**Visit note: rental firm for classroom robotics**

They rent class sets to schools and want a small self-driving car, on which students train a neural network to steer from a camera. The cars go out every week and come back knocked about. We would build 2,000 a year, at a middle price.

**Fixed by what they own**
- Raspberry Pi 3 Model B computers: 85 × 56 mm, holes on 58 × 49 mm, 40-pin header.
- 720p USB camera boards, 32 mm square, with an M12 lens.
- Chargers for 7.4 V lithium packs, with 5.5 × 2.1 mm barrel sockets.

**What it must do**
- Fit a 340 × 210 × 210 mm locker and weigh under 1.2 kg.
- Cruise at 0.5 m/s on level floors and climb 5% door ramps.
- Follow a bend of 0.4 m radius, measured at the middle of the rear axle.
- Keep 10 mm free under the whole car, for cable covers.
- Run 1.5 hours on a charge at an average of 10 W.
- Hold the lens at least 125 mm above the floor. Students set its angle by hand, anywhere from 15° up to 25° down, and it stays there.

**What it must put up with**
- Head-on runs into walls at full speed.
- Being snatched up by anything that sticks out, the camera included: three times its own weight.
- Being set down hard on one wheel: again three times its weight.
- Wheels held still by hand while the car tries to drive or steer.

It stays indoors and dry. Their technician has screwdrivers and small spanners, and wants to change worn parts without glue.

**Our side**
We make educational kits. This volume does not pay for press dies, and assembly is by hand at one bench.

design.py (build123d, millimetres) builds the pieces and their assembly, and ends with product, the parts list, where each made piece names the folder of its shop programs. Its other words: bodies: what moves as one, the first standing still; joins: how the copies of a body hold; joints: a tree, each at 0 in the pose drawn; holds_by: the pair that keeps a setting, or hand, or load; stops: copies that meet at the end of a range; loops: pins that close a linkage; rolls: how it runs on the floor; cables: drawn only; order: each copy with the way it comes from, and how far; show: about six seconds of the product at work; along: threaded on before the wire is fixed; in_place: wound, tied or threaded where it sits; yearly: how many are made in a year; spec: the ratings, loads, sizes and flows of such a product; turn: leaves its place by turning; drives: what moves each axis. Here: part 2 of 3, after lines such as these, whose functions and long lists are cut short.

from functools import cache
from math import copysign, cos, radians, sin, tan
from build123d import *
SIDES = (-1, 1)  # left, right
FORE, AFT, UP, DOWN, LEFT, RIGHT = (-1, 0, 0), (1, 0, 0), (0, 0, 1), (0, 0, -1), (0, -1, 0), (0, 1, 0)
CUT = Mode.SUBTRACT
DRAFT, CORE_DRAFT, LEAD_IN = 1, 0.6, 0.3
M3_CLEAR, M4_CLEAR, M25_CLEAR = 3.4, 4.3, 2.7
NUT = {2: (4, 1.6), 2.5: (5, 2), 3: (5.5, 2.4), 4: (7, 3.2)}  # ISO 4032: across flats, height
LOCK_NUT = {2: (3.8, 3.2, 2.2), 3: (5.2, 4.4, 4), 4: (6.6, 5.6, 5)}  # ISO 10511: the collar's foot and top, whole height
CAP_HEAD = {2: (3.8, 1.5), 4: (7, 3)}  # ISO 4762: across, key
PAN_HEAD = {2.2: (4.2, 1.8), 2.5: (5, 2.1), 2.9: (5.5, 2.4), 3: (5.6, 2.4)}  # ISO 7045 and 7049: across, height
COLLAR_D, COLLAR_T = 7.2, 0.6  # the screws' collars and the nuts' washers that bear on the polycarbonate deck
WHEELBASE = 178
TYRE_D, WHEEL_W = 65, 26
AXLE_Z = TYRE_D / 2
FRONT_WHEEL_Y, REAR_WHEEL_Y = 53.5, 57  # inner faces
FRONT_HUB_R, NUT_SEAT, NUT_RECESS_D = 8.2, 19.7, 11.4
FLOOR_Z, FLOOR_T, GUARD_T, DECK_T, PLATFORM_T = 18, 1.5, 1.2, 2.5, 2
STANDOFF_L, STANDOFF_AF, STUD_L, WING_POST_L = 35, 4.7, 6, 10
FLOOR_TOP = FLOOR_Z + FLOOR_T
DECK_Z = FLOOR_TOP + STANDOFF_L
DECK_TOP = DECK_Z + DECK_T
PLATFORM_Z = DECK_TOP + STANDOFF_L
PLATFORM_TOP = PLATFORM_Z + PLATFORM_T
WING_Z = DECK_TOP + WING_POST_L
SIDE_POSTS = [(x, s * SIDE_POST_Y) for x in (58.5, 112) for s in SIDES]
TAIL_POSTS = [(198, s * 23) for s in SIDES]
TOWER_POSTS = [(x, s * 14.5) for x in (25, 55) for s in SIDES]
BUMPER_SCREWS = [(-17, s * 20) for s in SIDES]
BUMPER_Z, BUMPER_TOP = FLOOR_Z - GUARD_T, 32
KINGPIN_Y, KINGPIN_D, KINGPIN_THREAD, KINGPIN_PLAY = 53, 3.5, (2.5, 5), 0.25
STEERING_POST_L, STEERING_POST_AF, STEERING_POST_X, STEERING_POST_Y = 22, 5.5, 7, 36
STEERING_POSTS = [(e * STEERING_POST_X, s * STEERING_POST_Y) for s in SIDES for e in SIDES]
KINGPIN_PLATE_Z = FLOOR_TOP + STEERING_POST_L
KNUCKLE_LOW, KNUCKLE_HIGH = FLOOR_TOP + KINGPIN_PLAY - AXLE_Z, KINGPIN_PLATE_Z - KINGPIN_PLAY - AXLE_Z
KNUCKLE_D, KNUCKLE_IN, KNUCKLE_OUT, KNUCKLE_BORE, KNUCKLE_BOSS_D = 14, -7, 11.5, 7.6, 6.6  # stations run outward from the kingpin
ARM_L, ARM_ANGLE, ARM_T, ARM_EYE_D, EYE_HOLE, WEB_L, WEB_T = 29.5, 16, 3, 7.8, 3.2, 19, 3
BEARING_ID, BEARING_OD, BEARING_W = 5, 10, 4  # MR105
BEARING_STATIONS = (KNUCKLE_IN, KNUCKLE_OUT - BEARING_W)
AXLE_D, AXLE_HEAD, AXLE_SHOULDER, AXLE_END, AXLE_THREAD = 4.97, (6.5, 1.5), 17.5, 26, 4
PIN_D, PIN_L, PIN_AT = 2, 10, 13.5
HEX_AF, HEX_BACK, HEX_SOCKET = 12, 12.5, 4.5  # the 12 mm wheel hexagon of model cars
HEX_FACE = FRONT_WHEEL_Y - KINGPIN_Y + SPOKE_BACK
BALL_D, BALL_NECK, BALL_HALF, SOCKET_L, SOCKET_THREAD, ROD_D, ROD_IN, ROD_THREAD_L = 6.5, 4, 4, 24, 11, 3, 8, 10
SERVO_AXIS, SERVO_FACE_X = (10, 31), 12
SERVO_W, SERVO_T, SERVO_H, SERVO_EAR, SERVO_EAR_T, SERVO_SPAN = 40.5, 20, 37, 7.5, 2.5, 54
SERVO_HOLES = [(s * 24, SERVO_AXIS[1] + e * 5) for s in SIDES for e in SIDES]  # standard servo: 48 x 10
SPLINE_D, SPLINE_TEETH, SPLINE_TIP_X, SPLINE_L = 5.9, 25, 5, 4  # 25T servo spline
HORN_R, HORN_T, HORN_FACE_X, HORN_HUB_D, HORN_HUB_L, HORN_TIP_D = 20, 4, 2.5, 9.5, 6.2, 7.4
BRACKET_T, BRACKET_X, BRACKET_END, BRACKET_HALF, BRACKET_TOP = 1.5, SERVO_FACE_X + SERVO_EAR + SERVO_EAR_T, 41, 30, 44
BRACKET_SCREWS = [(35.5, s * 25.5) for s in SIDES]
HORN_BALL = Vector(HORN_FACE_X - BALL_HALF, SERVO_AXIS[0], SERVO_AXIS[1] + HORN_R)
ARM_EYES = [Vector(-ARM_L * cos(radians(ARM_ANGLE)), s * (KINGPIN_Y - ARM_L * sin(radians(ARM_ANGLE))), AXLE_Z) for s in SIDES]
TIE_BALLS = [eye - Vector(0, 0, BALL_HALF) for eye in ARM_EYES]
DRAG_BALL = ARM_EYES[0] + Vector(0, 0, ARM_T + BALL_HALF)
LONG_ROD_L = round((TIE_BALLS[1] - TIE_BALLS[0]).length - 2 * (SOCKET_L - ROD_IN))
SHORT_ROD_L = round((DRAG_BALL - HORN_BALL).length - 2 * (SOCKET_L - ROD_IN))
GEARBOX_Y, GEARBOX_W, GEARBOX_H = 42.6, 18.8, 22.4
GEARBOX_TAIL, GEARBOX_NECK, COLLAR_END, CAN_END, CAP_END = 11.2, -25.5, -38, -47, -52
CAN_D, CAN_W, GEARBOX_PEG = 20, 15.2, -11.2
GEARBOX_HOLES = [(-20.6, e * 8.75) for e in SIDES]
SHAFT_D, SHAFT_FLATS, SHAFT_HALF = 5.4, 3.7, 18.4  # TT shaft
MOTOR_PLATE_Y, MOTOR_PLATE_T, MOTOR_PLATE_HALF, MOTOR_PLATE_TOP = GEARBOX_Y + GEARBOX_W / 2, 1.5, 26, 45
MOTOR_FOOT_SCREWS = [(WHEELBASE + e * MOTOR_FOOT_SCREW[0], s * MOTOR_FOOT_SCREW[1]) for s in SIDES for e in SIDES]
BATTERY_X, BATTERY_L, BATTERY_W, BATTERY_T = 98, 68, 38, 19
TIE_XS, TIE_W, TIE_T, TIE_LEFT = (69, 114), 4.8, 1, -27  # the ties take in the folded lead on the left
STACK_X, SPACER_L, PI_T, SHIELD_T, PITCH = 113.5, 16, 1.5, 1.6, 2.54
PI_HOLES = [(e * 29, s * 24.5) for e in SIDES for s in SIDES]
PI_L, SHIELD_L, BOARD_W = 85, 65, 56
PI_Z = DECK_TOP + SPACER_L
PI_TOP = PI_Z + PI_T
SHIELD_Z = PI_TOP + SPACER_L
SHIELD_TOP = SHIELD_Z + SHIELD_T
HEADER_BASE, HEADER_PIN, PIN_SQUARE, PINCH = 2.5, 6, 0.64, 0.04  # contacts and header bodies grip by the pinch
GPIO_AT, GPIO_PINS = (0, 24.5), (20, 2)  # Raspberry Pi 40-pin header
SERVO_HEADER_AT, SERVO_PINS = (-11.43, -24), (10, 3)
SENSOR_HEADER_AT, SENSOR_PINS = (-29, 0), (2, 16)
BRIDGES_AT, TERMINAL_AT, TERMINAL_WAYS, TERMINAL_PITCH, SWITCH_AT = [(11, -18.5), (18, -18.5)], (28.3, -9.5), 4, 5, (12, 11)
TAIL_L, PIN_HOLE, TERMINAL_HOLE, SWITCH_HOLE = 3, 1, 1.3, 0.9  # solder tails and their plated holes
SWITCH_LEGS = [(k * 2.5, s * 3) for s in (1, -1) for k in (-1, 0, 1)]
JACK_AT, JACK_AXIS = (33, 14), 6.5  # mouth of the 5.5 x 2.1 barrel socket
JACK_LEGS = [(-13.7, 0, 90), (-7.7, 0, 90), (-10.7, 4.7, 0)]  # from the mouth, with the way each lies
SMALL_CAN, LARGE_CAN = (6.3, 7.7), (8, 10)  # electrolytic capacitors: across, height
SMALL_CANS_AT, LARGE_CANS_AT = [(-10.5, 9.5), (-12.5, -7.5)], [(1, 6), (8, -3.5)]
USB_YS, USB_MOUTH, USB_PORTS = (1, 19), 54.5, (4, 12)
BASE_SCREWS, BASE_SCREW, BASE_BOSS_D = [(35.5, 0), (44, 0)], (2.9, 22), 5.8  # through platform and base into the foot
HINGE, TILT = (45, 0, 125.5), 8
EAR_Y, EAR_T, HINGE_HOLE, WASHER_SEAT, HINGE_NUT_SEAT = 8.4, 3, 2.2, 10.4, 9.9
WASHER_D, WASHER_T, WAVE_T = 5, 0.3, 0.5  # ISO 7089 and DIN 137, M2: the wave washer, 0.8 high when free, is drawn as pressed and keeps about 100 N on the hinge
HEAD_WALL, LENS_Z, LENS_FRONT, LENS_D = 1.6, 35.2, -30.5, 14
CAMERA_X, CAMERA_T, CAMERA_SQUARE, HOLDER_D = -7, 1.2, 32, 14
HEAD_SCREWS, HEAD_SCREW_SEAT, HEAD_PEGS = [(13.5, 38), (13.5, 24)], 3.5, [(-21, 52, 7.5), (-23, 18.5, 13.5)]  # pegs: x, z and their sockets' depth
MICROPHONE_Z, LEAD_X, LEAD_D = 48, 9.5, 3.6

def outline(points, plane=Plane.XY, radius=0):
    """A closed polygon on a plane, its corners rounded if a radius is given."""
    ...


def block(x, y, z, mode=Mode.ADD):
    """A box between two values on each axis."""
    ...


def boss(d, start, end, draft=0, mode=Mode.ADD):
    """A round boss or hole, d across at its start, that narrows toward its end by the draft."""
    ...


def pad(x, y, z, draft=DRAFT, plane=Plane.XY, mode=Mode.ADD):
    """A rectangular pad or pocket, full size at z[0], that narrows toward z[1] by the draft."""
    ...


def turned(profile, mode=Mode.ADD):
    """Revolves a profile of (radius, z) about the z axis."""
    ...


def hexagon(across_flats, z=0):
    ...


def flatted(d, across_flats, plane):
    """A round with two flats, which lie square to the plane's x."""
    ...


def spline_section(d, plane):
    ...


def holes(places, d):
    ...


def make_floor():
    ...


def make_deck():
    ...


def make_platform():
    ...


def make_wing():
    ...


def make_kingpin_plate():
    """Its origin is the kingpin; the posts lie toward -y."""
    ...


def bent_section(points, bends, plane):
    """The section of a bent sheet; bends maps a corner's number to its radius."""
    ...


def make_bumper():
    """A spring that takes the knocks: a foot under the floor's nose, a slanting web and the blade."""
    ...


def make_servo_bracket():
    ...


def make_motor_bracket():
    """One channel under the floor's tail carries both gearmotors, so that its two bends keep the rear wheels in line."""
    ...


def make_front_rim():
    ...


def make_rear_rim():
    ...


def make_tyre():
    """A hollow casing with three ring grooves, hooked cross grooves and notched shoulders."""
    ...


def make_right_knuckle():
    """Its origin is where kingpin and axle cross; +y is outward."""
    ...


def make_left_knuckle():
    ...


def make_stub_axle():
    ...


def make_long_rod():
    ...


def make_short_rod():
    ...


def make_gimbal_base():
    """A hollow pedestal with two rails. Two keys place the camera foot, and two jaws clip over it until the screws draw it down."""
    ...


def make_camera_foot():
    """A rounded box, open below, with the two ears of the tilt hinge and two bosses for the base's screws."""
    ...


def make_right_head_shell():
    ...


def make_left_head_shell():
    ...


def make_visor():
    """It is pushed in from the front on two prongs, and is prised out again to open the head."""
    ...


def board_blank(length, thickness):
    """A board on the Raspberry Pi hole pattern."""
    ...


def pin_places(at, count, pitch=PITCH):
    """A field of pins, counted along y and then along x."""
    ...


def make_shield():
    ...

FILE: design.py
# ---------------------------------------------------------------- bought: fasteners

@cache
def make_screw(d, length, tapping=False):
    across, high = PAN_HEAD[d]
    tip = (0.1 * d, 0.8 * d) if tapping else (0.38 * d, 0.12 * d)
    with BuildPart() as screw:
        with BuildSketch(Plane.XZ):
            with BuildLine():
                Polyline((0.28 * across, high), (0, high), (0, -length), (tip[0], -length), (d / 2, tip[1] - length), (d / 2, 0), (across / 2, 0), (across / 2, 0.45 * high))
                RadiusArc((across / 2, 0.45 * high), (0.28 * across, high), -0.45 * across)
            make_face()
        revolve(axis=Axis.Z)
        for plane in (Plane.XZ, Plane.YZ):
            extrude(outline([(-0.27 * across, high), (-0.06 * across, 0.3 * high), (0.06 * across, 0.3 * high), (0.27 * across, high)], plane), 0.11 * d, both=True, mode=CUT)
    return screw.part


def make_collar_screw(d, length):
    with BuildPart() as screw:
        add(make_screw(d, length))
        turned([(d / 2, 0), (COLLAR_D / 2, 0), (COLLAR_D / 2, COLLAR_T), (d / 2, COLLAR_T)])
    return screw.part


@cache
def make_cap_screw(d, length):
    across, key = CAP_HEAD[d]
    with BuildPart() as screw:
        turned([(0, -length), (0.38 * d, -length), (d / 2, 0.12 * d - length), (d / 2, 0), (across / 2, 0), (across / 2, 0.9 * d), (0.45 * across, d), (0, d)])
        extrude(hexagon(key, d), -d / 2, mode=CUT)
    return screw.part


@cache
def make_nut(d):
    flats, high = NUT[d]
    with BuildPart() as nut:
        extrude(hexagon(flats), high)
        turned([(d / 2, 0), (flats / 2, 0), (0.6 * flats, 0.07 * flats), (0.6 * flats, high - 0.07 * flats), (flats / 2, high), (d / 2, high)], Mode.INTERSECT)
    return nut.part


@cache
def make_lock_nut(d):
    foot, top, high = LOCK_NUT[d]
    with BuildPart() as nut:
        add(make_nut(d))
        turned([(d / 2, NUT[d][1]), (foot / 2, NUT[d][1]), (top / 2, high), (d / 2, high)])
    return nut.part


def make_washer_nut(d):
    """A nut on its captive conical spring washer, which is pressed flat."""
    with BuildPart() as nut:
        turned([(d / 2, 0), (COLLAR_D / 2, 0), (COLLAR_D / 2, COLLAR_T), (d / 2, COLLAR_T)])
        with Locations((0, 0, COLLAR_T)):
            add(make_nut(d))
    return nut.part


def make_washer(thickness):
    with BuildPart() as washer:
        turned([(HINGE_HOLE / 2, 0), (WASHER_D / 2, 0), (WASHER_D / 2, thickness), (HINGE_HOLE / 2, thickness)])
    return washer.part


@cache
def make_standoff(d, length, flats=STANDOFF_AF, stud=STUD_L):
    """A hexagon standoff on z = 0, tapped at the top, with a stud or a second tapped hole below."""
    with BuildPart() as standoff:
        extrude(hexagon(flats), length)
        boss(d, (0, 0, length), (0, 0, length - STUD_L - 1), mode=CUT)
        if stud:
            boss(d, (0, 0, 0), (0, 0, -stud))
        else:
            boss(d, (0, 0, 0), (0, 0, STUD_L + 1), mode=CUT)
    return standoff.part


def make_kingpin_screw():
    """Its shoulder seats on z = 0."""
    (d, length), shoulder = KINGPIN_THREAD, FLOOR_T + 2 * KINGPIN_PLAY
    with BuildPart() as screw:
        turned([(0, -length), (d / 2 - 0.4, -length), (d / 2, 0.6 - length), (d / 2, 0), (KINGPIN_D / 2, 0), (KINGPIN_D / 2, shoulder), (2.4, shoulder),
                (2.4, shoulder + 2.7), (2.1, shoulder + 3), (0, shoulder + 3)])
        extrude(hexagon(2, shoulder + 3), -1.8, mode=CUT)
    return screw.part


def make_ring(bore, outside, ball_r, mode):
    """A bearing ring."""
    with BuildPart() as ring:
        turned([(bore / 2, 0), (outside / 2, 0), (outside / 2, BEARING_W), (bore / 2, BEARING_W)])
        with Locations((0, 0, BEARING_W / 2)):
            Torus((BEARING_ID + BEARING_OD) / 4, ball_r, mode=mode)
    return ring.part


def make_cross_pin():
    with BuildPart() as pin:
        boss(PIN_D, (0, 0, 0), (0, 0, PIN_L))
        chamfer(pin.edges().filter_by(GeomType.CIRCLE), 0.2)
    return pin.part


def make_wheel_hexagon():
    """Its slot grips the cross pin, and it stands just clear of the outer bearing"""
    back = KNUCKLE_OUT + 0.3
    with BuildPart() as hub:
        loft([hexagon(HEX_AF, HEX_BACK), hexagon(HEX_AF - 0.1, HEX_FACE - 0.4), hexagon(HEX_AF - 0.8, HEX_FACE)], ruled=True)
        boss(6.8, (0, 0, HEX_BACK), (0, 0, back), 5)
        boss(BEARING_ID + 0.3, (0, 0, back), (0, 0, HEX_FACE), 0.5, CUT)
        pad((-PIN_L / 2 - 0.2, PIN_L / 2 + 0.2), (PINCH - PIN_D / 2, PIN_D / 2 - PINCH), (back, PIN_AT + PIN_D / 2), 0, mode=CUT)
    return hub.part


def make_link_ball():
    with BuildPart() as ball:
        Sphere(BALL_D / 2)
        boss(BALL_NECK, (0, 0, -BALL_HALF), (0, 0, BALL_HALF))
        boss(3.05, (0, 0, -BALL_HALF), (0, 0, BALL_HALF), mode=CUT)
        for s in SIDES:
            boss(3.4, (0, 0, s * BALL_HALF), (0, 0, s * (BALL_HALF - LEAD_IN)), 45, CUT)
    return ball.part


def make_link_socket():
    """Its shank points along +x from the ball's centre."""
    with BuildPart() as socket:
        turned([(0, -1.9), (4, -1.9), (4.7, -1), (4.7, 1), (4, 1.9), (0, 1.9)])
        revolve(outline([(3, 0), (3, 1.7), (6, 1.9), (11, 2.8), (SOCKET_L - 5, 2.9), (SOCKET_L - 5, 3.15), (SOCKET_L - 0.4, 3.15), (SOCKET_L, 2.8), (SOCKET_L, 0)]), Axis.X)
        Sphere(BALL_D / 2 + 0.04, mode=CUT)
        for s in SIDES:
            turned([(0, s * 1.2), (3, s * 1.2), (3.8, s * 2), (0, s * 2)], CUT)
        boss(ROD_D, (SOCKET_L, 0, 0), (SOCKET_L - SOCKET_THREAD, 0, 0), mode=CUT)
    return socket.part


# ---------------------------------------------------------------- bought: drives and battery

def make_servo_case():
    (y, z), x, half = SERVO_AXIS, SERVO_FACE_X, SERVO_W / 2
    with BuildPart() as case:
        block((x, x + SERVO_H), (-half, half), (z - SERVO_T / 2, z + SERVO_T / 2))
        fillet(case.edges().filter_by(Axis.X), 1)
        with BuildSketch(Plane.YZ.offset(x + SERVO_EAR)):
            with Locations((0, z)):
                RectangleRounded(SERVO_SPAN, SERVO_T - 1.4, 1.5)
            holes(SERVO_HOLES, M4_CLEAR)
        extrude(amount=SERVO_EAR_T)
        with BuildSketch(Plane.YZ.offset(x)):
            with Locations((y - 8, z)):
                SlotCenterToCenter(16, 17)
        extrude(amount=-1.2)
        boss(13, (x, y, z), (x - 2.8, y, z), 8)
        block((x + SERVO_H - 7, x + SERVO_H - 3), (half, half + 3), (z - 3.2, z + 3.2))  # the lead's grommet
        boss(SPLINE_D + 0.1, (x - 3, y, z), (x + 3, y, z), mode=CUT)
    return case.part


def make_servo_output():
    """Its tip lies on z = 0."""
    with BuildPart() as output:
        extrude(spline_section(SPLINE_D, Plane.XY), SPLINE_L, dir=(0, 0, 1))
        boss(SPLINE_D, (0, 0, SPLINE_L), (0, 0, SERVO_FACE_X + 2.9 - SPLINE_TIP_X))
        boss(3, (0, 0, 0), (0, 0, 5.5), mode=CUT)
    return output.part


def make_servo_horn():
    """Its front face lies on z = 0, its hub toward +z, its arm along +y."""
    with BuildPart() as horn:
        with BuildSketch(Plane.XY.offset(HORN_T)):
            Circle(HORN_HUB_D / 2 + 0.5)
            with Locations((0, HORN_R)):
                Circle(HORN_TIP_D / 2)
            root, tip = HORN_HUB_D / 2 + 0.3, HORN_TIP_D / 2 - 0.1
            add(outline([(-root, 0), (root, 0), (tip, HORN_R), (-tip, HORN_R)]))
        extrude(amount=-HORN_T)
        boss(HORN_HUB_D, (0, 0, HORN_T), (0, 0, HORN_HUB_L), DRAFT)
        extrude(spline_section(SPLINE_D + 0.04, Plane.XY.offset(SPLINE_TIP_X - HORN_FACE_X)), HORN_HUB_L, dir=(0, 0, 1), mode=CUT)
        boss(SPLINE_D + 0.6, (0, 0, HORN_HUB_L), (0, 0, HORN_HUB_L - 0.7), 45, CUT)
        for y in (0, HORN_R):
            boss(EYE_HOLE, (0, y, 0), (0, y, HORN_T), mode=CUT)
    return horn.part


def make_gearbox():
    """Its shaft lies along y with the locating peg at +y, its motor toward -x."""
    w, h = GEARBOX_W / 2, GEARBOX_H / 2
    with BuildPart() as case:
        block((GEARBOX_NECK, GEARBOX_TAIL), (-w, w), (-h, h))
        fillet(case.edges().filter_by(Axis.Y).group_by(Axis.X)[-1], 5)
        extrude(flatted(GEARBOX_H, GEARBOX_W - 1.6, Plane.YZ.offset(GEARBOX_NECK)), COLLAR_END - GEARBOX_NECK)
        extrude(flatted(CAN_D, CAN_W, Plane.YZ.offset(GEARBOX_NECK - 1.5)), COLLAR_END - GEARBOX_NECK, mode=CUT)
        block((GEARBOX_TAIL, GEARBOX_TAIL + 5), (-1.3, 1.3), (-2.5, 2.5))
        boss(2.8, (GEARBOX_TAIL + 2.7, -2, 0), (GEARBOX_TAIL + 2.7, 2, 0), mode=CUT)
        block((-33.5, -30.5), (-w - 1, w + 1), (-2.4, 2.4))  # hooks for the strap
        block((-34, -30), (-CAN_W / 2, CAN_W / 2), (-3, 3), CUT)
        boss(4, (GEARBOX_PEG, w, 0), (GEARBOX_PEG, w + 1.8, 0))
        boss(7.2, (0, -w - 0.8, 0), (0, w + 0.8, 0))
        boss(SHAFT_D + 0.1, (0, -w - 1, 0), (0, w + 1, 0), mode=CUT)
        boss(19, (0, -2, 0), (0, 2, 0), mode=CUT)  # room of the output gear
        for x, z in GEARBOX_HOLES:
            boss(3.1, (x, -w, z), (x, w, z), mode=CUT)
    return case.part


def make_gearbox_shaft():
    with BuildPart() as shaft:
        boss(SHAFT_D, (0, -SHAFT_HALF, 0), (0, SHAFT_HALF, 0))
        for s in SIDES:
            for e in SIDES:
                block((e * SHAFT_FLATS / 2, e * SHAFT_D), (s * (GEARBOX_W / 2 + 1), s * SHAFT_HALF), (-SHAFT_D, SHAFT_D), CUT)
        boss(18, (0, -1.85, 0), (0, 1.85, 0))
    return shaft.part


def make_motor_can():
    with BuildPart() as can:
        extrude(flatted(CAN_D, CAN_W, Plane.YZ.offset(GEARBOX_NECK - 1.5)), CAN_END - GEARBOX_NECK + 1.5)
        for s in SIDES:
            boss(6, (COLLAR_END, s * CAN_W / 2, 0), (COLLAR_END, s * (CAN_W / 2 - 0.5), 0), 30, CUT)  # the dent that parts the magnets
    return can.part


def make_motor_end_cap():
    with BuildPart() as cap:
        extrude(flatted(CAN_D, CAN_W, Plane.YZ.offset(CAN_END)), CAP_END - CAN_END)
        fillet(cap.edges().group_by(Axis.X)[0], 1.2)
        extrude(flatted(10, 9, Plane.YZ.offset(CAP_END)), -2)
        boss(3, (CAP_END - 2, 0, 0), (CAP_END - 1, 0, 0), mode=CUT)
        boss(2, (CAP_END - 1, 0, 0), (CAP_END - 1.9, 0, 0))  # the end of the rotor's shaft
        for s in SIDES:
            block((CAN_END - 1.5, CAN_END), (-2, 2), (s * (CAN_D / 2 - 1.2), s * CAN_D), CUT)  # vent
            block((CAP_END, CAP_END + 1.5), (-1.5, 1.5), (s * (CAN_D / 2 - 2.2), s * CAN_D), CUT)
    return cap.part


def make_motor_strap():
    w, t = GEARBOX_W / 2 - 0.8, 0.8
    with BuildPart() as strap:
        extrude(outline([(-28, w), (COLLAR_END - 1, w), (CAN_END, CAN_W / 2 + 0.1), (CAP_END, CAN_W / 2 + 0.1), (CAP_END, 0), (CAP_END - t, 0), (CAP_END - t, CAN_W / 2),
                         (CAP_END + 0.5, CAN_W / 2 + 0.1 + t), (CAN_END, CAN_W / 2 + 0.1 + t), (COLLAR_END - 1, w + t), (-28, w + t)]), 6, both=True)
        mirror(about=Plane.XZ)
        boss(10.2, (CAP_END + 1, 0, 0), (CAP_END - 2, 0, 0), mode=CUT)
        block((-34.5, -30.5), (-12, 12), (-2.6, 2.6), CUT)
    return strap.part


def make_battery():
    """Two 18650 cells and their protection board in a sleeve; it lies on z = 0."""
    with BuildPart() as pack:
        with BuildSketch(Plane.YZ):
            with Locations((0, BATTERY_T / 2)):
                SlotOverall(BATTERY_W, BATTERY_T)
        extrude(amount=BATTERY_L / 2, both=True)
        fillet(pack.edges().group_by(Axis.X)[0] + pack.edges().group_by(Axis.X)[-1], 2)
    return pack.part


def make_cable_tie():
    """It runs over the battery and the folded lead, through two slots and under the floor."""
    right, r, top = BATTERY_W / 2, BATTERY_T / 2, FLOOR_TOP + BATTERY_T
    with BuildPart() as tie:
        with BuildSketch(Plane.YZ):
            for t, mode in ((TIE_T, Mode.ADD), (0, CUT)):
                corners = [(TIE_LEFT - t, FLOOR_Z - t), (right + t, FLOOR_Z - t), (right + t, top + t), (TIE_LEFT - t, top + t)]
                add(bent_section(corners, {0: 0.5 + t, 1: 0.5 + t, 2: r + t, 3: r + 3 + t}, Plane.XY), mode=mode)
        extrude(amount=TIE_W / 2, both=True)
        block((-4, 4), (right + 0.5, right + 5.5), (FLOOR_TOP + 3, FLOOR_TOP + 9))  # the head with its release
    return tie.part


# ---------------------------------------------------------------- bought: computer, on the top of its board

def make_computer_board():
    return board_blank(PI_L, PI_T)


def make_network_socket():
    with BuildPart() as socket:
        block((USB_MOUTH - 21.2, USB_MOUTH), (-25.7, -9.8), (0, 13.5))
        block((USB_MOUTH - 14, USB_MOUTH), (-23.7, -11.8), (3.5, 11), CUT)
        block((USB_MOUTH - 14, USB_MOUTH), (-20, -15.5), (1, 3.5), CUT)
        for flap in ([(0.3, 0.3), (0.3, 12.9), (9, 12.9), (12, 10.3), (17.5, 10.3), (17.5, 0.3)], [(17.9, 0.3), (17.9, 10), (21, 12.9), (21, 0.3)]):  # laps of the folded shell
            extrude(outline([(USB_MOUTH - x, z) for x, z in flap], Plane.XZ.offset(25.7)), 0.2, dir=LEFT)
    return socket.part


def make_usb_socket():
    with BuildPart() as socket:
        block((USB_MOUTH - 17.2, USB_MOUTH), (-6.8, 6.8), (0, 15.6))
        for z in USB_PORTS:
            block((USB_MOUTH - 9, USB_MOUTH), (-6, 6), (z - 2.25, z + 2.25), CUT)  # USB A
    return socket.part


def make_side_socket(width, height, depth):
    """The shell of the HDMI or the micro USB socket, open toward the left edge."""
    edge, c = -BOARD_W / 2 - 1.2, 0.3 * height
    with BuildPart() as socket:
        for wall, length, mode in ((0, depth, Mode.ADD), (0.5, depth - 2, CUT)):
            w, low, high = width / 2 - wall, wall, height - wall
            extrude(outline([(-w + c, low), (w - c, low), (w, low + c), (w, high), (-w, high), (-w, low + c)], Plane.XZ.offset(-edge)), length, dir=(0, 1, 0), mode=mode)
        block((-width / 2 + 1.5, width / 2 - 1.5), (edge + 1, edge + depth - 1), (0.5 * height, 0.68 * height))
        with GridLocations(0.5 * width, 1, 2, 1):
            block((-0.06 * width, 0.06 * width), (edge + 0.15 * depth, edge + 0.55 * depth), (height - 0.25, height), CUT)  # lanced springs
    return socket.part


def make_audio_socket():
    edge = -BOARD_W / 2
    with BuildPart() as socket:
        block((-3.5, 3.5), (edge, edge + 12.5), (0, 6))
        boss(6, (0, edge, 3), (0, edge - 2.5, 3))
        boss(3.6, (0, edge - 2.5, 3), (0, edge + 10, 3), mode=CUT)
    return socket.part


@cache
def make_chip(length, width, height):
    with BuildPart() as chip:
        block((-length / 2, length / 2), (-width / 2, width / 2), (0, height))
    return chip.part


def pin_grid(count, z, size=PIN_SQUARE):
    with BuildSketch(Plane.XY.offset(z)) as grid:
        with GridLocations(PITCH, PITCH, *count):
            Rectangle(size, size)
    return grid.sketch


def make_pin_header(count):
    with BuildPart() as header:
        Box(count[0] * PITCH, count[1] * PITCH, HEADER_BASE, align=(Align.CENTER, Align.CENTER, Align.MIN))
        extrude(pin_grid(count, HEADER_BASE), HEADER_PIN)
    return header.part


def make_header_pin():
    """It stands on the board's face, with its tail through the board."""
    with BuildPart() as pin:
        with BuildSketch(Plane.XY.offset(-TAIL_L)):
            Rectangle(PIN_SQUARE, PIN_SQUARE)
        extrude(amount=TAIL_L + HEADER_BASE + HEADER_PIN)
        chamfer(pin.edges().filter_by(Axis.Z, reverse=True), 0.2)
    return pin.part


def make_header_body(count):
    with BuildPart() as body:
        Box(count[0] * PITCH, count[1] * PITCH, HEADER_BASE, align=(Align.CENTER, Align.CENTER, Align.MIN))
        extrude(pin_grid(count, 0, PIN_SQUARE - PINCH), HEADER_BASE, mode=CUT)
    return body.part


def make_capacitor(d, height):
    with BuildPart() as can:
        turned([(0, 0), (d / 2, 0), (d / 2, 1.9), (d / 2 - 0.3, 2.3), (d / 2, 2.7), (d / 2, height - 0.4), (d / 2 - 0.4, height), (0, height)])
        Box(d + 0.3, d + 0.3, 1.2, align=(Align.CENTER, Align.CENTER, Align.MIN))
    return can.part


def make_pin_socket(count, height, pinch=0):
    """It pushes down over header pins; its mouth lies on z = 0."""
    with BuildPart() as socket:
        Box(count[0] * PITCH, count[1] * PITCH, height, align=(Align.CENTER, Align.CENTER, Align.MIN))
        extrude(pin_grid(count, 0, PIN_SQUARE - pinch), HEADER_PIN + 0.5, mode=CUT)
    return socket.part


# ---------------------------------------------------------------- bought: the shield's large parts, plugs and camera

def make_stacking_socket():
    """It hangs under the shield, with its tails up through the board."""
    height = SPACER_L - HEADER_BASE
    with BuildPart() as socket:
        add(make_pin_socket(GPIO_PINS, height))
        extrude(pin_grid(GPIO_PINS, height), TAIL_L)
    return socket.part


def make_terminal_block():
    """Four ways; the wires enter from +x."""
    with BuildPart() as terminal:
        extrude(outline([(-3.8, 0), (3.8, 0), (3.8, 6.5), (2.4, 10), (-2.8, 10), (-3.8, 7)], Plane.XZ), 2 * TERMINAL_PITCH, both=True)
        with GridLocations(1, TERMINAL_PITCH, 1, TERMINAL_WAYS):
            block((-2, 3.8), (-1.6, 1.6), (1.5, 5), CUT)
            boss(3.4, (-0.2, 0, 10), (-0.2, 0, 8), mode=CUT)
            boss(TERMINAL_HOLE - 0.2, (0, 0, 0), (0, 0, -TAIL_L))
        block((-3.8, 3.8), (-0.2, 0.2), (7, 10), CUT)  # seam between its two pairs of ways
        block((-2.5, -1.3), (-2 * TERMINAL_PITCH - 0.5, -2 * TERMINAL_PITCH), (0, 7))  # dovetail for a further block
    return terminal.part


def make_switch_body():
    with BuildPart() as body:
        block((-4, 4), (-4, 4), (0, 8.5))
        with Locations(*SWITCH_LEGS):
            boss(SWITCH_HOLE - 0.2, (0, 0, 0), (0, 0, -TAIL_L))
    return body.part


def make_switch_plunger():
    with BuildPart() as plunger:
        block((-2.3, 2.3), (-2.3, 2.3), (8.5, 11))
        block((-1.1, 1.1), (-1.1, 1.1), (11, 12))
        block((-1.5, 1.5), (-1.3, 1.3), (12, 14))
    return plunger.part


def make_barrel_socket():
    """Its mouth lies on x = 0."""
    with BuildPart() as socket:
        block((-3.5, 0), (-4.5, 4.5), (0, 11))
        block((-14, 0), (-4.4, 4.4), (0, JACK_AXIS))
        boss(8.6, (-14, 0, JACK_AXIS), (0, 0, JACK_AXIS))
        boss(5.5, (-9.5, 0, JACK_AXIS), (0, 0, JACK_AXIS), mode=CUT)
        for x, y, angle in JACK_LEGS:
            with Locations(Location((x, y, 0), (0, 0, angle))):
                block((-1, 1), (-0.35, 0.35), (-TAIL_L, 3))
    return socket.part


def strain_relief(start, d):
    """A ribbed sleeve along +x."""
    boss(d - 1.2, (start, 0, 0), (start + 9, 0, 0), 5)
    for k in range(3):
        boss(d - 0.5 * k, (start + 1.2 + 2.6 * k, 0, 0), (start + 2.8 + 2.6 * k, 0, 0))


def make_barrel_plug():
    with BuildPart() as plug:
        boss(5.5, (-9.5, 0, 0), (0.5, 0, 0))
        boss(9, (0.5, 0, 0), (20, 0, 0), 2)
        strain_relief(20, 7.4)
    return plug.part


def make_usb_plug():
    with BuildPart() as plug:
        block((3, 22), (-7.5, 7.5), (-3.6, 3.6))
        fillet(plug.edges().filter_by(Axis.X), 2)
        block((-9, 3), (-6, 6), (-2.25 - PINCH / 2, 2.25 + PINCH / 2))
        strain_relief(22, 7.2)
    return plug.part


def make_camera_board():
    half = CAMERA_SQUARE / 2
    with BuildPart() as board:
        extrude(outline([(-half, LENS_Z - half), (half, LENS_Z - half), (half, LENS_Z + half), (-half, LENS_Z + half)], Plane.YZ.offset(CAMERA_X), 5), CAMERA_T, dir=(1, 0, 0))
        block((CAMERA_X + CAMERA_T, CAMERA_X + 5), (-4.5, 4.5), (LENS_Z - 14, LENS_Z - 10))  # the lead's socket
        block((CAMERA_X + CAMERA_T, CAMERA_X + 2.2), (-3.5, 3.5), (LENS_Z - 3.5, LENS_Z + 3.5))
    return board.part


def make_camera_lens():
    """An M12 lens in its holder, along z from its front."""
    back = CAMERA_X - LENS_FRONT
    with BuildPart() as lens:
        turned([(0, 0.9), (1.5, 1.1), (2.2, 1.6), (4.6, 0.8), (4.8, 0), (LENS_D / 2 - 0.4, 0), (LENS_D / 2, 0.4), (LENS_D / 2, 5), (6, 5.5), (6, 7),
                (HOLDER_D / 2, 7), (HOLDER_D / 2, back), (0, back)])
        block((-8, 8), (-8, 8), (back - 3, back))
    return lens.part


# ---------------------------------------------------------------- places

def aimed(at, way, x_dir=None):
    """A place whose z points the given way."""
    return Plane(at, x_dir=x_dir, z_dir=way).location


def standing(places, z):
    return [Location((x, y, z)) for x, y in places]


def hanging(places, z):
    return [Location((x, y, z), (180, 0, 0)) for x, y in places]


def outward(x, y, s, z=AXLE_Z):
    """A place on side s whose z points away from the car."""
    return Location((x, s * y, z), (-90 * s, 0, 0))


def socket_place(ball, other, stud):
    """A socket on its ball, its shank toward the other ball and its eye as square to the stud as it can lie."""
    along = (other - ball).normalized()
    return aimed(ball, Vector(stud) - along * along.dot(Vector(stud)), along)


def on_pi(x, y):
    return Location((STACK_X + x, y, PI_TOP))


def on_shield(at, z=0):
    return Location((STACK_X + at[0], at[1], SHIELD_TOP + z))


HEAD = Location(HINGE, (0, TILT, 0))
HUBS = [outward(0, KINGPIN_Y, s) for s in SIDES]
MOTORS = [Location((WHEELBASE, s * GEARBOX_Y, AXLE_Z), (90 - 90 * s, 0, 0)) for s in SIDES]

STACK_POSTS = [(STACK_X + x, y) for x, y in PI_HOLES]
SERVO_PLUG_AT = (SERVO_HEADER_AT[0] + (SERVO_PINS[0] - 1) / 2 * PITCH, SERVO_HEADER_AT[1])

if __name__ == "__main__":
    tyre, front_rim, rear_rim = make_tyre(), make_front_rim(), make_rear_rim()
    kingpin_plate, axle, wheel_hexagon, header_pin = make_kingpin_plate(), make_stub_axle(), make_wheel_hexagon(), make_header_pin()
    inner_ring, outer_ring = make_ring(BEARING_ID, 6.7, 0.83, CUT), make_ring(6.9, BEARING_OD, 0.8, Mode.ADD)
    kingpin, pin, ball, socket, tie, usb_socket = make_kingpin_screw(), make_cross_pin(), make_link_ball(), make_link_socket(), make_cable_tie(), make_usb_socket()
    gearbox, shaft, can, end_cap, strap = make_gearbox(), make_gearbox_shaft(), make_motor_can(), make_motor_end_cap(), make_motor_strap()
    m3x6, m3x8, m3_lock_nut = make_screw(3, 6), make_screw(3, 8), make_lock_nut(3)
    standoff, spacer = make_standoff(3, STANDOFF_L), make_standoff(2.5, SPACER_L)
    collar_screw, washer_nut = make_collar_screw(3, 6), make_washer_nut(3)
    assembly = Compound(children=[
        Location((0, 0, FLOOR_Z)) * make_floor(),  # Floor-1
        Location((0, 0, 0)) * make_bumper(),  # Bumper-1
        *[at * m3x8 for at in standing(BUMPER_SCREWS, FLOOR_TOP)],  # Bumper screw
        *[at * m3_lock_nut for at in hanging(BUMPER_SCREWS, BUMPER_Z)],  # Bumper nut
        *[at * standoff for at in standing(SIDE_POSTS + TAIL_POSTS, FLOOR_TOP)],  # Deck standoff
        *[at * m3_lock_nut for at in hanging(SIDE_POSTS + TAIL_POSTS, FLOOR_Z)],  # Standoff nut
        Location((0, 0, DECK_Z)) * make_deck(),  # Deck-1
        *[at * collar_screw for at in standing(SIDE_POSTS, DECK_TOP)],  # Deck screw
        *[at * make_standoff(3, WING_POST_L) for at in standing(TAIL_POSTS, DECK_TOP)],  # Wing post
        Location((0, 0, WING_Z)) * make_wing(),  # Wing-1
        *[at * m3x6 for at in standing(TAIL_POSTS, WING_Z + GUARD_T)],  # Wing screw

        *[at * make_standoff(3, STEERING_POST_L, STEERING_POST_AF, 0) for at in standing(STEERING_POSTS, FLOOR_TOP)],  # Steering post
        *[at * m3x8 for at in hanging(STEERING_POSTS, FLOOR_Z) + standing(STEERING_POSTS, KINGPIN_PLATE_Z + FLOOR_T)],  # Post screw
        *[Location((0, s * KINGPIN_Y, KINGPIN_PLATE_Z), (0, 0, 90 - 90 * s)) * kingpin_plate for s in SIDES],  # Kingpin plate
        Location((0, -KINGPIN_Y, AXLE_Z)) * make_left_knuckle(),  # Left knuckle-1
        Location((0, KINGPIN_Y, AXLE_Z)) * make_right_knuckle(),  # Right knuckle-1
        *[aimed((0, s * KINGPIN_Y, AXLE_Z + z), way) * kingpin for s in SIDES for z, way in ((KNUCKLE_LOW, DOWN), (KNUCKLE_HIGH, UP))],  # Kingpin screw
        *[hub * Location((0, 0, z)) * outer_ring for hub in HUBS for z in BEARING_STATIONS],  # Bearing outer ring
        *[hub * Location((0, 0, z)) * inner_ring for hub in HUBS for z in BEARING_STATIONS],  # Bearing inner ring
        *[hub * axle for hub in HUBS],  # Stub axle
        *[hub * aimed((-PIN_L / 2, 0, PIN_AT), AFT) * pin for hub in HUBS],  # Cross pin
        *[hub * wheel_hexagon for hub in HUBS],  # Wheel hexagon
        *[outward(0, FRONT_WHEEL_Y, s) * front_rim for s in SIDES],  # Front rim
        *[outward(0, FRONT_WHEEL_Y + NUT_SEAT, s) * make_lock_nut(AXLE_THREAD) for s in SIDES],  # Wheel nut
        *[outward(WHEELBASE, REAR_WHEEL_Y, s) * rear_rim for s in SIDES],  # Rear rim
        *[outward(x, y + WHEEL_W / 2, s) * tyre for x, y in ((0, FRONT_WHEEL_Y), (WHEELBASE, REAR_WHEEL_Y)) for s in SIDES],  # Tyre

        Location((0, 0, 0)) * make_servo_bracket(),  # Servo bracket-1
        *[at * m3x8 for at in standing(BRACKET_SCREWS, FLOOR_TOP + BRACKET_T)],  # Bracket screw
        *[at * m3_lock_nut for at in hanging(BRACKET_SCREWS, FLOOR_Z)],  # Bracket nut
        Location((0, 0, 0)) * make_servo_case(),  # Servo case-1
        aimed((SPLINE_TIP_X, *SERVO_AXIS), AFT, RIGHT) * make_servo_output(),  # Servo output-1
        *[aimed((BRACKET_X - SERVO_EAR_T, y, z), FORE) * make_cap_screw(4, 10) for y, z in SERVO_HOLES],  # Servo screw
        *[aimed((BRACKET_X + BRACKET_T, y, z), AFT, UP) * make_lock_nut(4) for y, z in SERVO_HOLES],  # Servo nut
        aimed((HORN_FACE_X, *SERVO_AXIS), AFT, RIGHT) * make_servo_horn(),  # Servo horn-1
        aimed((HORN_FACE_X, *SERVO_AXIS), FORE) * m3x6,  # Horn screw-1
        *[aimed(at, stud) * ball for at, stud in ((TIE_BALLS[0], UP), (TIE_BALLS[1], UP), (HORN_BALL, AFT), (DRAG_BALL, UP))],  # Link ball
        *[socket_place(*ends) * socket for ends in ((*TIE_BALLS, UP), (*TIE_BALLS[::-1], UP), (HORN_BALL, DRAG_BALL, AFT), (DRAG_BALL, HORN_BALL, UP))],  # Link socket
        aimed((TIE_BALLS[0] + TIE_BALLS[1]) / 2, RIGHT) * make_long_rod(),  # Long rod-1
        aimed((HORN_BALL + DRAG_BALL) / 2, DRAG_BALL - HORN_BALL) * make_short_rod(),  # Short rod-1
        aimed(TIE_BALLS[0] - Vector(0, 0, BALL_HALF), DOWN) * make_screw(3, 25),  # Long ball screw-1
        *[aimed(at + Vector(way) * BALL_HALF, way) * make_screw(3, 20) for at, way in ((TIE_BALLS[1], DOWN), (HORN_BALL, FORE))],  # Ball screw
        *[aimed(at, way) * m3_lock_nut for at, way in ((DRAG_BALL + Vector(0, 0, BALL_HALF), UP), (ARM_EYES[1] + Vector(0, 0, ARM_T), UP), (HORN_BALL + Vector(BALL_HALF + HORN_T, 0, 0), AFT))],  # Ball nut

        Location((WHEELBASE, 0, 0)) * make_motor_bracket(),  # Motor bracket-1
        *[at * m3x8 for at in hanging(MOTOR_FOOT_SCREWS, FLOOR_Z - MOTOR_PLATE_T)],  # Foot screw
        *[at * m3_lock_nut for at in standing(MOTOR_FOOT_SCREWS, FLOOR_TOP)],  # Foot nut
        *[at * gearbox for at in MOTORS],  # Gearbox
        *[at * shaft for at in MOTORS],  # Gearbox shaft
        *[at * can for at in MOTORS],  # Motor can
        *[at * end_cap for at in MOTORS],  # Motor end cap
        *[at * strap for at in MOTORS],  # Motor strap
        *[outward(WHEELBASE + x, MOTOR_PLATE_Y + MOTOR_PLATE_T, s, AXLE_Z + z) * make_screw(3, 25) for s in SIDES for x, z in GEARBOX_HOLES],  # Motor screw
        *[aimed((WHEELBASE + x, s * (MOTOR_PLATE_Y - GEARBOX_W), AXLE_Z + z), (0, -s, 0), AFT) * m3_lock_nut for s in SIDES for x, z in GEARBOX_HOLES],  # Motor nut
        Location((BATTERY_X, 0, FLOOR_TOP)) * make_battery(),  # Battery-1
        *[Location((x, 0, 0)) * tie for x in TIE_XS],  # Cable tie

        *[at * spacer for at in standing(STACK_POSTS, DECK_TOP) + standing(STACK_POSTS, PI_TOP)],  # Board spacer
        *[at * make_nut(2.5) for at in hanging(STACK_POSTS, DECK_Z)],  # Spacer nut
        *[at * make_screw(2.5, 8) for at in standing(STACK_POSTS, SHIELD_TOP)],  # Shield screw
        Location((STACK_X, 0, PI_Z)) * make_computer_board(),  # Computer board-1
        on_pi(0, 0) * make_network_socket(),  # Network socket-1
        *[on_pi(0, y) * usb_socket for y in USB_YS],  # USB socket
        on_pi(-0.5, 0) * make_side_socket(15, 6.2, 11.5),  # HDMI socket-1
        on_pi(-21.9, 0) * make_side_socket(7.6, 2.9, 5.6),  # Micro USB socket-1
        on_pi(21, 0) * make_audio_socket(),  # Audio socket-1
        *[on_pi(x, y) * make_chip(3.5, 22, 5.5) for x, y in ((-28.5, 0), (12.5, -16.5))],  # Ribbon socket
        on_pi(-5.5, 3.5) * make_chip(14, 14, 1.3),  # Processor-1
        on_pi(24, 7.5) * make_chip(9, 9, 1),  # Network chip-1
        Location((STACK_X - 27.5, 0, PI_Z - 1.4)) * make_chip(15, 12, 1.4),  # Memory card-1
        on_pi(*GPIO_AT) * make_pin_header(GPIO_PINS),  # Computer header-1
        Location((STACK_X, 0, SHIELD_Z)) * make_shield(),  # Shield-1
        on_pi(*GPIO_AT) * Location((0, 0, HEADER_BASE)) * make_stacking_socket(),  # Stacking socket-1
        on_shield(SERVO_HEADER_AT) * make_header_body(SERVO_PINS),  # Servo header-1
        *[on_shield(at) * header_pin for at in pin_places(SERVO_HEADER_AT, SERVO_PINS)],  # Servo pin
        on_shield(SENSOR_HEADER_AT) * make_header_body(SENSOR_PINS),  # Sensor header-1
        *[on_shield(at) * header_pin for at in pin_places(SENSOR_HEADER_AT, SENSOR_PINS)],  # Sensor pin
        *[on_shield(at) * make_capacitor(*SMALL_CAN) for at in SMALL_CANS_AT],  # Rail capacitor
        *[on_shield(at) * make_capacitor(*LARGE_CAN) for at in LARGE_CANS_AT],  # Bulk capacitor
        *[on_shield(at) * make_chip(3, 3, 0.8) for at in BRIDGES_AT],  # Motor bridge
        on_shield(TERMINAL_AT) * make_terminal_block(),  # Terminal block-1
        on_shield(SWITCH_AT) * make_switch_body(),  # Main switch-1
        on_shield(SWITCH_AT) * make_switch_plunger(),  # Switch plunger-1
        on_shield(JACK_AT) * make_barrel_socket(),  # Barrel socket-1
        on_shield(JACK_AT, JACK_AXIS) * make_barrel_plug(),  # Battery plug-1
        on_shield(SERVO_PLUG_AT, HEADER_BASE) * make_pin_socket((1, 3), 14, PINCH),  # Servo plug-1
        on_pi(USB_MOUTH, USB_YS[0]) * Location((0, 0, USB_PORTS[0])) * make_usb_plug(),  # Camera plug-1

        *[at * standoff for at in standing(TOWER_POSTS, DECK_TOP)],  # Tower standoff
        *[at * washer_nut for at in hanging(TOWER_POSTS, DECK_Z)],  # Tower nut
        Location((0, 0, PLATFORM_Z)) * make_platform(),  # Platform-1
        *[at * m3x6 for at in standing(TOWER_POSTS, PLATFORM_TOP)],  # Platform screw
        Location((0, 0, 0)) * make_gimbal_base(),  # Gimbal base-1
        *[at * make_screw(*BASE_SCREW, True) for at in hanging(BASE_SCREWS, PLATFORM_Z)],  # Base screw
        Location((0, 0, 0)) * make_camera_foot(),  # Camera foot-1
        outward(HINGE[0], WASHER_SEAT, -1, HINGE[2]) * make_washer(WASHER_T),  # Hinge washer-1
        outward(HINGE[0], WASHER_SEAT + WASHER_T, -1, HINGE[2]) * make_washer(WAVE_T),  # Wave washer-1
        outward(HINGE[0], WASHER_SEAT + WASHER_T + WAVE_T, -1, HINGE[2]) * make_cap_screw(2, 25),  # Hinge screw-1
        outward(HINGE[0], HINGE_NUT_SEAT, 1, HINGE[2]) * make_lock_nut(2),  # Hinge nut-1
        HEAD * make_left_head_shell(),  # Left head shell-1
        HEAD * make_right_head_shell(),  # Right head shell-1
        *[HEAD * aimed((x, HEAD_SCREW_SEAT, z), RIGHT) * make_screw(2.2, 9.5, True) for x, z in HEAD_SCREWS],  # Head screw
        HEAD * make_visor(),  # Visor-1
        HEAD * make_camera_board(),  # Camera board-1
        HEAD * aimed((LENS_FRONT, 0, LENS_Z), AFT, RIGHT) * make_camera_lens(),  # Camera lens-1
    ])


# ---------------------------------------------------------------- product

def named(piece, *numbers):
    return [f"{piece}-{n}" for n in numbers]


def every(piece, count):
    return named(piece, *range(1, count + 1))


def put(copies, way=None, travel=30):
    step = {"put": [copies] if isinstance(copies, str) else copies}
    return {**step, "from": list(way), "travel": travel} if way else step


def made(folder, material, finish, **more):
    return {"folder": folder, "material": material, "finish": finish, **more}


def bought(name, material, finish, grams, threads=None, **more):
    return {"bought": name, "material": material, "finish": finish, "grams": grams, **({"threads": threads} if threads else {}), **more}


def thread(male, d, start, end, pitch=None):
    """From one z to another, or between two points."""
    ends = [[0, 0, p] if isinstance(p, (int, float)) else list(p) for p in (start, end)]
    return {"male": male, "d": d, "pitch": pitch or {2.5: 0.45, 3: 0.5, 4: 0.7}[d], "from": ends[0], "to": ends[1]}


def standoff_piece(d, length, material, finish, grams):
    return bought(f"{material} hexagon standoff M{d} x {length}, male-female", material, finish, grams,
                  [thread(True, d, 0, -STUD_L), thread(False, d, length, length - STUD_L - 1)])


def rod_threads(length):
    return [thread(True, ROD_D, e * length / 2, e * (length / 2 - ROD_THREAD_L)) for e in SIDES]


def lead(d, finish, points, first_on="frame", shift=(0, 0, 0)):
    """A cable through points; at each it runs from the one before toward the one after."""
    p = [Vector(point) + Vector(shift) for point in points]
    ways = [((p[min(k + 1, len(p) - 1)] - p[k]).normalized() if k < len(p) - 1 else Vector()) + ((p[k] - p[k - 1]).normalized() if k else Vector()) for k in range(len(p))]
    on = [first_on] * HEAD_LEAD_POINTS + ["frame"] * len(p)
    return {"d": d, "finish": finish, "through": [[body, [round(v, 2) for v in at], [round(v, 3) for v in way.normalized()]] for body, at, way in zip(on, p, ways)]}


def in_head(x, y, z):
    return tuple((HEAD * Location((x, y, z))).position)


def hub_steps(n, knuckle, out):
    inward = [-v for v in out]
    return {"group": f"hub {n}", "steps": [
        put(knuckle),
        put([f"Bearing outer ring-{2 * n - 1}", f"Bearing inner ring-{2 * n - 1}"], inward, 10),
        put([f"Bearing outer ring-{2 * n}", f"Bearing inner ring-{2 * n}"], out, 10),
        put(f"Stub axle-{n}", inward, 40), put(f"Cross pin-{n}", AFT, 15), put(f"Wheel hexagon-{n}", out, 20)]}


def motor_steps(n, out):
    inward = [-v for v in out]
    return [put([f"{part}-{n}" for part in GEARMOTOR_PARTS], inward, 11),
            put(named("Motor screw", 2 * n - 1, 2 * n), out), put(named("Motor nut", 2 * n - 1, 2 * n), inward, 10)]


def kingpin_steps(n, group):
    """The lower kingpin screw holds the knuckle, and the upper one its plate, before the next piece is taken up."""
    return [put(group, UP), put(f"Kingpin screw-{2 * n - 1}", DOWN), put(f"Kingpin plate-{n}", UP), put(f"Kingpin screw-{2 * n}", UP),
            put(named("Post screw", 2 * n + 3, 2 * n + 4), UP)]


def link_steps(name, rod, first, way):
    return {"group": name, "steps": [put(rod), *[put([f"Link socket-{n}", f"Link ball-{n}"], way * e, 12) for n, e in ((first, -1), (first + 1, 1))]]}


BLACK, YELLOW, WHITE, STEEL, BRASS = "#1b1c1e plastic", "#f7d800 plastic", "#ecece6 plastic", "stainless steel", "brass"
SERVO, GEARMOTOR = "hobby servo, standard size, metal gears, 25T, 5 V 0.47 N m", "DC gear motor TT 48:1 with steel output shaft and gear, 6 V 200 rpm"
COMPUTER, CAMERA = "computer Raspberry Pi 3 Model B 5 V 2.5 A", "USB camera module 720p 5 V 0.2 A with M12 lens"
LINK, BEARING, SWITCH = "ball link M3, nylon socket with brass ball", "ball bearing MR105ZZ 5x10x4", "latching push switch 8 x 8, 30 V 0.1 A"
GEARMOTOR_PARTS = ["Gearbox", "Gearbox shaft", "Motor can", "Motor end cap", "Motor strap"]
COMPUTER_PARTS = ["Computer board-1", "Network socket-1", *every("USB socket", 2), "HDMI socket-1", "Micro USB socket-1", "Audio socket-1",
                  *every("Ribbon socket", 2), "Processor-1", "Network chip-1", "Memory card-1", "Computer header-1"]
HEADER_PINS = {use: every(f"{use} pin", count[0] * count[1]) for use, count in (("Servo", SERVO_PINS), ("Sensor", SENSOR_PINS))}
HEAD_SHELLS = ["Left head shell-1", "Right head shell-1"]
SHIELD_PARTS = [*HEADER_PINS["Servo"], *HEADER_PINS["Sensor"], *every("Motor bridge", 2), "Terminal block-1", "Main switch-1", "Barrel socket-1", *every("Rail capacitor", 2), *every("Bulk capacitor", 2)]

HEAD_LEAD_POINTS = 4
CAMERA_LEAD = [in_head(-2, 0, LENS_Z - 12), in_head(3, 0, LENS_Z - 13), in_head(LEAD_X - 0.6, 0, 16.5), in_head(LEAD_X, 0, 9), (58.5, -3, 120), (61, -4, 104),
               (65, -5, 90), (70, -5.5, 79), (79, -6.5, 68.5), (94, -7, 63.5), (125, -5, 61), (165, -6, 61), (190, -8, 59.3), (205, -11, 60), (211.5, -11, 67),
               (210, -5.5, 75), (STACK_X + USB_MOUTH + 31, USB_YS[0], PI_TOP + USB_PORTS[0])]
BATTERY_LEAD = [(BATTERY_X + BATTERY_L / 2, 4, 27), (142, 0, 25), (144, -12, 23.5), (133, -21, 22.5), (114, -22.5, 22.5), (90, -23.5, 22.5), (69, -22.5, 22.5), (56, -18, 24),
                (52, -12, 33), (58, -18, 35), (69, -22.5, 30.5), (90, -24, 30), (114, -23, 30), (135, -21.5, 32), (153, -18, 42), (169, -14.5, 55), (184, -15, 60),
                (198.5, -14.5, 70), (204.5, -10.5, 82), (202.5, -2, 93.5), (189, 11, 98.5), (STACK_X + JACK_AT[0] + 29, JACK_AT[1], SHIELD_TOP + JACK_AXIS)]
SERVO_LEAD = [(SERVO_FACE_X + SERVO_H - 5, SERVO_W / 2 + 3, SERVO_AXIS[1]), (46, 27, 33), (53, 24, 40), (58, 8, 45), (63.5, -6, 51), (69, -8.5, 57.5), (81, -2.5, 65),
              (93, -2, 68.5), (112, -14, 67), (132, -18, 62), (150, -21, 59.5), (165, -25, 60), (174, -26, 68), (175.5, -26, 80), (167, -26, 91.5), (151, -26, 100),
              (137, -25.5, 106.5), (124, -24.5, 111), (116.5, -24, 111.5), (STACK_X + SERVO_PLUG_AT[0], SERVO_PLUG_AT[1], SHIELD_TOP + HEADER_BASE + 14)]


def motor_wire(way, s, e):
    """From one way of the terminal block to a tab of the motor on side s."""
    x, y, z = STACK_X + TERMINAL_AT[0], TERMINAL_AT[1] + (way - 1.5) * TERMINAL_PITCH, SHIELD_TOP + 3.2
    lane, gap = 1.5 * (way - 1.5), -8  # they dive between the network and the USB sockets
    return [(x - 2, y, z), (x + 7, y, z), (157 + lane / 2, (y + 2 * gap) / 3, 93 + lane), (162 + lane, gap, 85.5 + lane), (169.5 + lane, gap - 0.3, 77 + lane / 2),
            (172.5 + lane, gap + 3, 67), (170 + lane, 2, 55.5), (162 + lane, s * 12 + e, 46),
            (144, s * 26, AXLE_Z + 6 + 4 * e), (WHEELBASE + CAN_END + 1, s * 30.5, AXLE_Z + 1 + 5 * e), (WHEELBASE + CAN_END - 1.5, s * (GEARBOX_Y - CAN_W / 2), AXLE_Z + 6.6 * e)]


product = {
    "name": "Self-driving teaching car",
    "yearly": 2000,
    "pieces": {
        "Floor": made("floor", "stainless steel 304", STEEL),
        "Bumper": made("bumper", "stainless spring steel 301", STEEL),
        "Wing": made("wing", "stainless spring steel 301", STEEL),
        "Kingpin plate": made("kingpin_plate", "stainless steel 304", STEEL),
        "Servo bracket": made("servo_bracket", "steel DC01", "blackened steel"),
        "Motor bracket": made("motor_bracket", "aluminium 5052-H32", "#e08a1e anodised aluminium"),
        "Deck": made("deck", "polycarbonate", "#0c0c0d plastic"),
        "Platform": made("platform", "polycarbonate", "#0c0c0d plastic"),
        "Front rim": made("front_rim", "ABS", YELLOW),
        "Rear rim": made("rear_rim", "ABS", YELLOW),
        "Tyre": made("tyre", "rubber NR", "black rubber"),
        "Left knuckle": made("left_knuckle", "PA6-GF30", BLACK),
        "Right knuckle": made("right_knuckle", "PA6-GF30", BLACK),
        "Stub axle": made("stub_axle", "free-cutting steel 11SMnPb30", "nickel", threads=[thread(True, AXLE_THREAD, AXLE_END, AXLE_SHOULDER + 1.5)]),
        "Long rod": made("long_rod", "stainless steel 304", STEEL, threads=rod_threads(LONG_ROD_L)),
        "Short rod": made("short_rod", "stainless steel 304", STEEL, threads=rod_threads(SHORT_ROD_L)),
        "Gimbal base": made("gimbal_base", "ABS", BLACK),
        "Camera foot": made("camera_foot", "ABS", BLACK),
        "Left head shell": made("left_head_shell", "ABS", BLACK),
        "Right head shell": made("right_head_shell", "ABS", BLACK),
        "Visor": made("visor", "ABS", "#4a28b4 plastic"),
        "Shield": made("shield", "FR4", "#1d2a33 plastic"),

        **{name: {"bought": "ISO7045 M3x6"} for name in ("Wing screw", "Platform screw")},
        "Horn screw": bought("pan head screw M3 x 6 with nylon patch", "steel", "zinc steel", 0.7, [thread(True, 3, 0, -6)]),
        **{name: {"bought": "ISO7045 M3x8"} for name in ("Bumper screw", "Bracket screw", "Foot screw", "Post screw")},
        **{name: {"bought": "ISO7045 M3x25"} for name in ("Long ball screw", "Motor screw")},
        **{name: {"bought": "ISO10511 M3"} for name in ("Bumper nut", "Bracket nut", "Foot nut", "Motor nut", "Standoff nut", "Ball nut")},
        **{name: {"bought": "ISO10511 M4"} for name in ("Wheel nut", "Servo nut")},  # the servo's case keeps its nuts from turning
        "Ball screw": {"bought": "ISO7045 M3x20"},
        "Servo screw": {"bought": "ISO4762 M4x10", "finish": "blackened steel"},
        "Shield screw": {"bought": "ISO7045 M2.5x8"},
        "Spacer nut": {"bought": "ISO4032 M2.5"},
        "Deck screw": bought("pan head screw with collar M3 x 6", "steel", "nickel", 0.8, [thread(True, 3, 0, -6)]),
        "Tower nut": bought("nut M3 with captive conical spring washer", "steel", "zinc steel", 0.5,  # dry and only snug (100 N), which its washer keeps: thread lock would craze the polycarbonate
                            [thread(False, 3, COLLAR_T, COLLAR_T + NUT[3][1])]),
        "Hinge screw": {"bought": "ISO4762 M2x25", "finish": "blackened steel"},
        "Hinge washer": {"bought": "ISO7089 M2", "finish": "blackened steel"},
        "Wave washer": {"bought": "DIN137 M2", "finish": "blackened steel"},
        "Hinge nut": {"bought": "ISO10511 M2", "finish": "blackened steel"},
        "Base screw": {"bought": f"TAPPING {BASE_SCREW[0]}x{BASE_SCREW[1]}"},
        "Head screw": {"bought": "TAPPING 2.2x9.5", "finish": "blackened steel"},
        "Cross pin": {"bought": "ISO2338 2x10"},
        "Kingpin screw": bought("shoulder screw 3.5 x 2, thread-forming 2.5 x 5", "steel", "nickel", 0.7, [thread(True, KINGPIN_THREAD[0], 0, -KINGPIN_THREAD[1], -0.45)]),
        "Deck standoff": standoff_piece(3, STANDOFF_L, "brass", BRASS, 5.5),
        "Tower standoff": standoff_piece(3, STANDOFF_L, "brass", BRASS, 5.5),
        "Wing post": standoff_piece(3, WING_POST_L, "brass", BRASS, 1.5),
        "Board spacer": standoff_piece(2.5, SPACER_L, "nylon", WHITE, 0.35),
        "Steering post": bought("nylon hexagon standoff M3 x 22, female-female", "nylon", WHITE, 0.55,
                                [thread(False, 3, 0, STUD_L + 1), thread(False, 3, STEERING_POST_L, STEERING_POST_L - STUD_L - 1)]),
        "Bearing outer ring": bought(BEARING, "steel", "steel", 0.8),
        "Bearing inner ring": bought(BEARING, "steel", "steel", 0.4),
        "Wheel hexagon": bought("model car wheel hexagon 12 mm, for a 5 mm axle with a 2 mm pin", "nylon", BLACK, 0.7),
        "Link ball": bought(LINK, "brass", BRASS, 0.9),
        "Link socket": bought(LINK, "nylon", BLACK, 0.6, [thread(False, ROD_D, (SOCKET_L, 0, 0), (SOCKET_L - SOCKET_THREAD, 0, 0))]),  # the rod forms its own tight thread in the nylon and needs no lock nut
        "Cable tie": bought("releasable cable tie 4.8 x 200", "nylon", "#c4c8c8 plastic", 1.2, flexible=True),

        "Servo case": bought(SERVO, "PBT", BLACK, 52),
        "Servo output": bought(SERVO, "brass", BRASS, 1.8, [thread(False, 3, 0, 5.5)]),
        "Servo horn": bought("servo horn 25T, single arm 20 mm", "nylon", BLACK, 1.2),
        "Gearbox": bought(GEARMOTOR, "ABS", "#e3d02c plastic", 11),
        "Gearbox shaft": bought(GEARMOTOR, "steel", "steel", 12),
        "Motor can": bought(GEARMOTOR, "steel", "zinc steel", 15),
        "Motor end cap": bought(GEARMOTOR, "nylon", WHITE, 1.5),
        "Motor strap": bought(GEARMOTOR, "PVC", "clear", 0.5),
        "Battery": bought("lithium-ion battery pack 2S 18650, 7.4 V 2600 mAh, with protection board and thermistor", "PVC", "#0b48b5 plastic", 102),
        "Battery plug": bought("barrel plug 5.5 x 2.1, 5 A", "PVC", BLACK, 4),
        "Servo plug": bought("servo plug, 3 ways 2.54 mm, 3 A", "nylon", BLACK, 0.5),
        "Camera plug": bought("USB A plug", "PVC", BLACK, 6),
        "Camera board": bought(CAMERA, "FR4", "#16351f plastic", 5),
        "Camera lens": bought(CAMERA, "ABS", "#101012 plastic", 6),
        "Computer board": bought(COMPUTER, "FR4", "#4f9a3c plastic", 19),
        **{name: bought(COMPUTER, "steel", "nickel", grams) for name, grams in (("Network socket", 5), ("USB socket", 5), ("HDMI socket", 1.5), ("Micro USB socket", 0.3))},
        **{name: bought(COMPUTER, "PBT", BLACK, grams) for name, grams in (("Audio socket", 0.8), ("Ribbon socket", 0.6), ("Processor", 0.7), ("Network chip", 0.2),
                                                                           ("Memory card", 0.5), ("Computer header", 2.5))},
        "Stacking socket": bought("socket strip 2 x 20, 2.54 mm, 13.5 high", "PBT", BLACK, 5),
        **{f"{use} {part}": bought(f"pin header {rows}, 2.54 mm", material, finish, grams) for use, rows in (("Servo", "3 x 10"), ("Sensor", "2 x 16"))
           for part, material, finish, grams in (("header", "PBT", BLACK, 0.6), ("pin", "brass", "nickel", 0.04))},
        "Rail capacitor": bought("electrolytic capacitor 220 uF 10 V, 6.3 x 7.7", "aluminium", "aluminium", 0.4),
        "Bulk capacitor": bought("electrolytic capacitor 470 uF 16 V, 8 x 10", "aluminium", "aluminium", 0.8),
        "Motor bridge": bought("MOSFET motor bridge with stall cut-off, 11 V 4 A, 3 x 3 mm", "epoxy", BLACK, 0.03),
        "Terminal block": bought("screw terminal block, 4 ways 5 mm, 10 A", "nylon", "#56b95a plastic", 4),
        "Main switch": bought(SWITCH, "nylon", "#d5d8da plastic", 0.7),
        "Switch plunger": bought(SWITCH, "acetal", "#1497e0 plastic", 0.1),
        "Barrel socket": bought("barrel socket 5.5 x 2.1 for boards, 5 A", "PBT", BLACK, 1.5),
    },
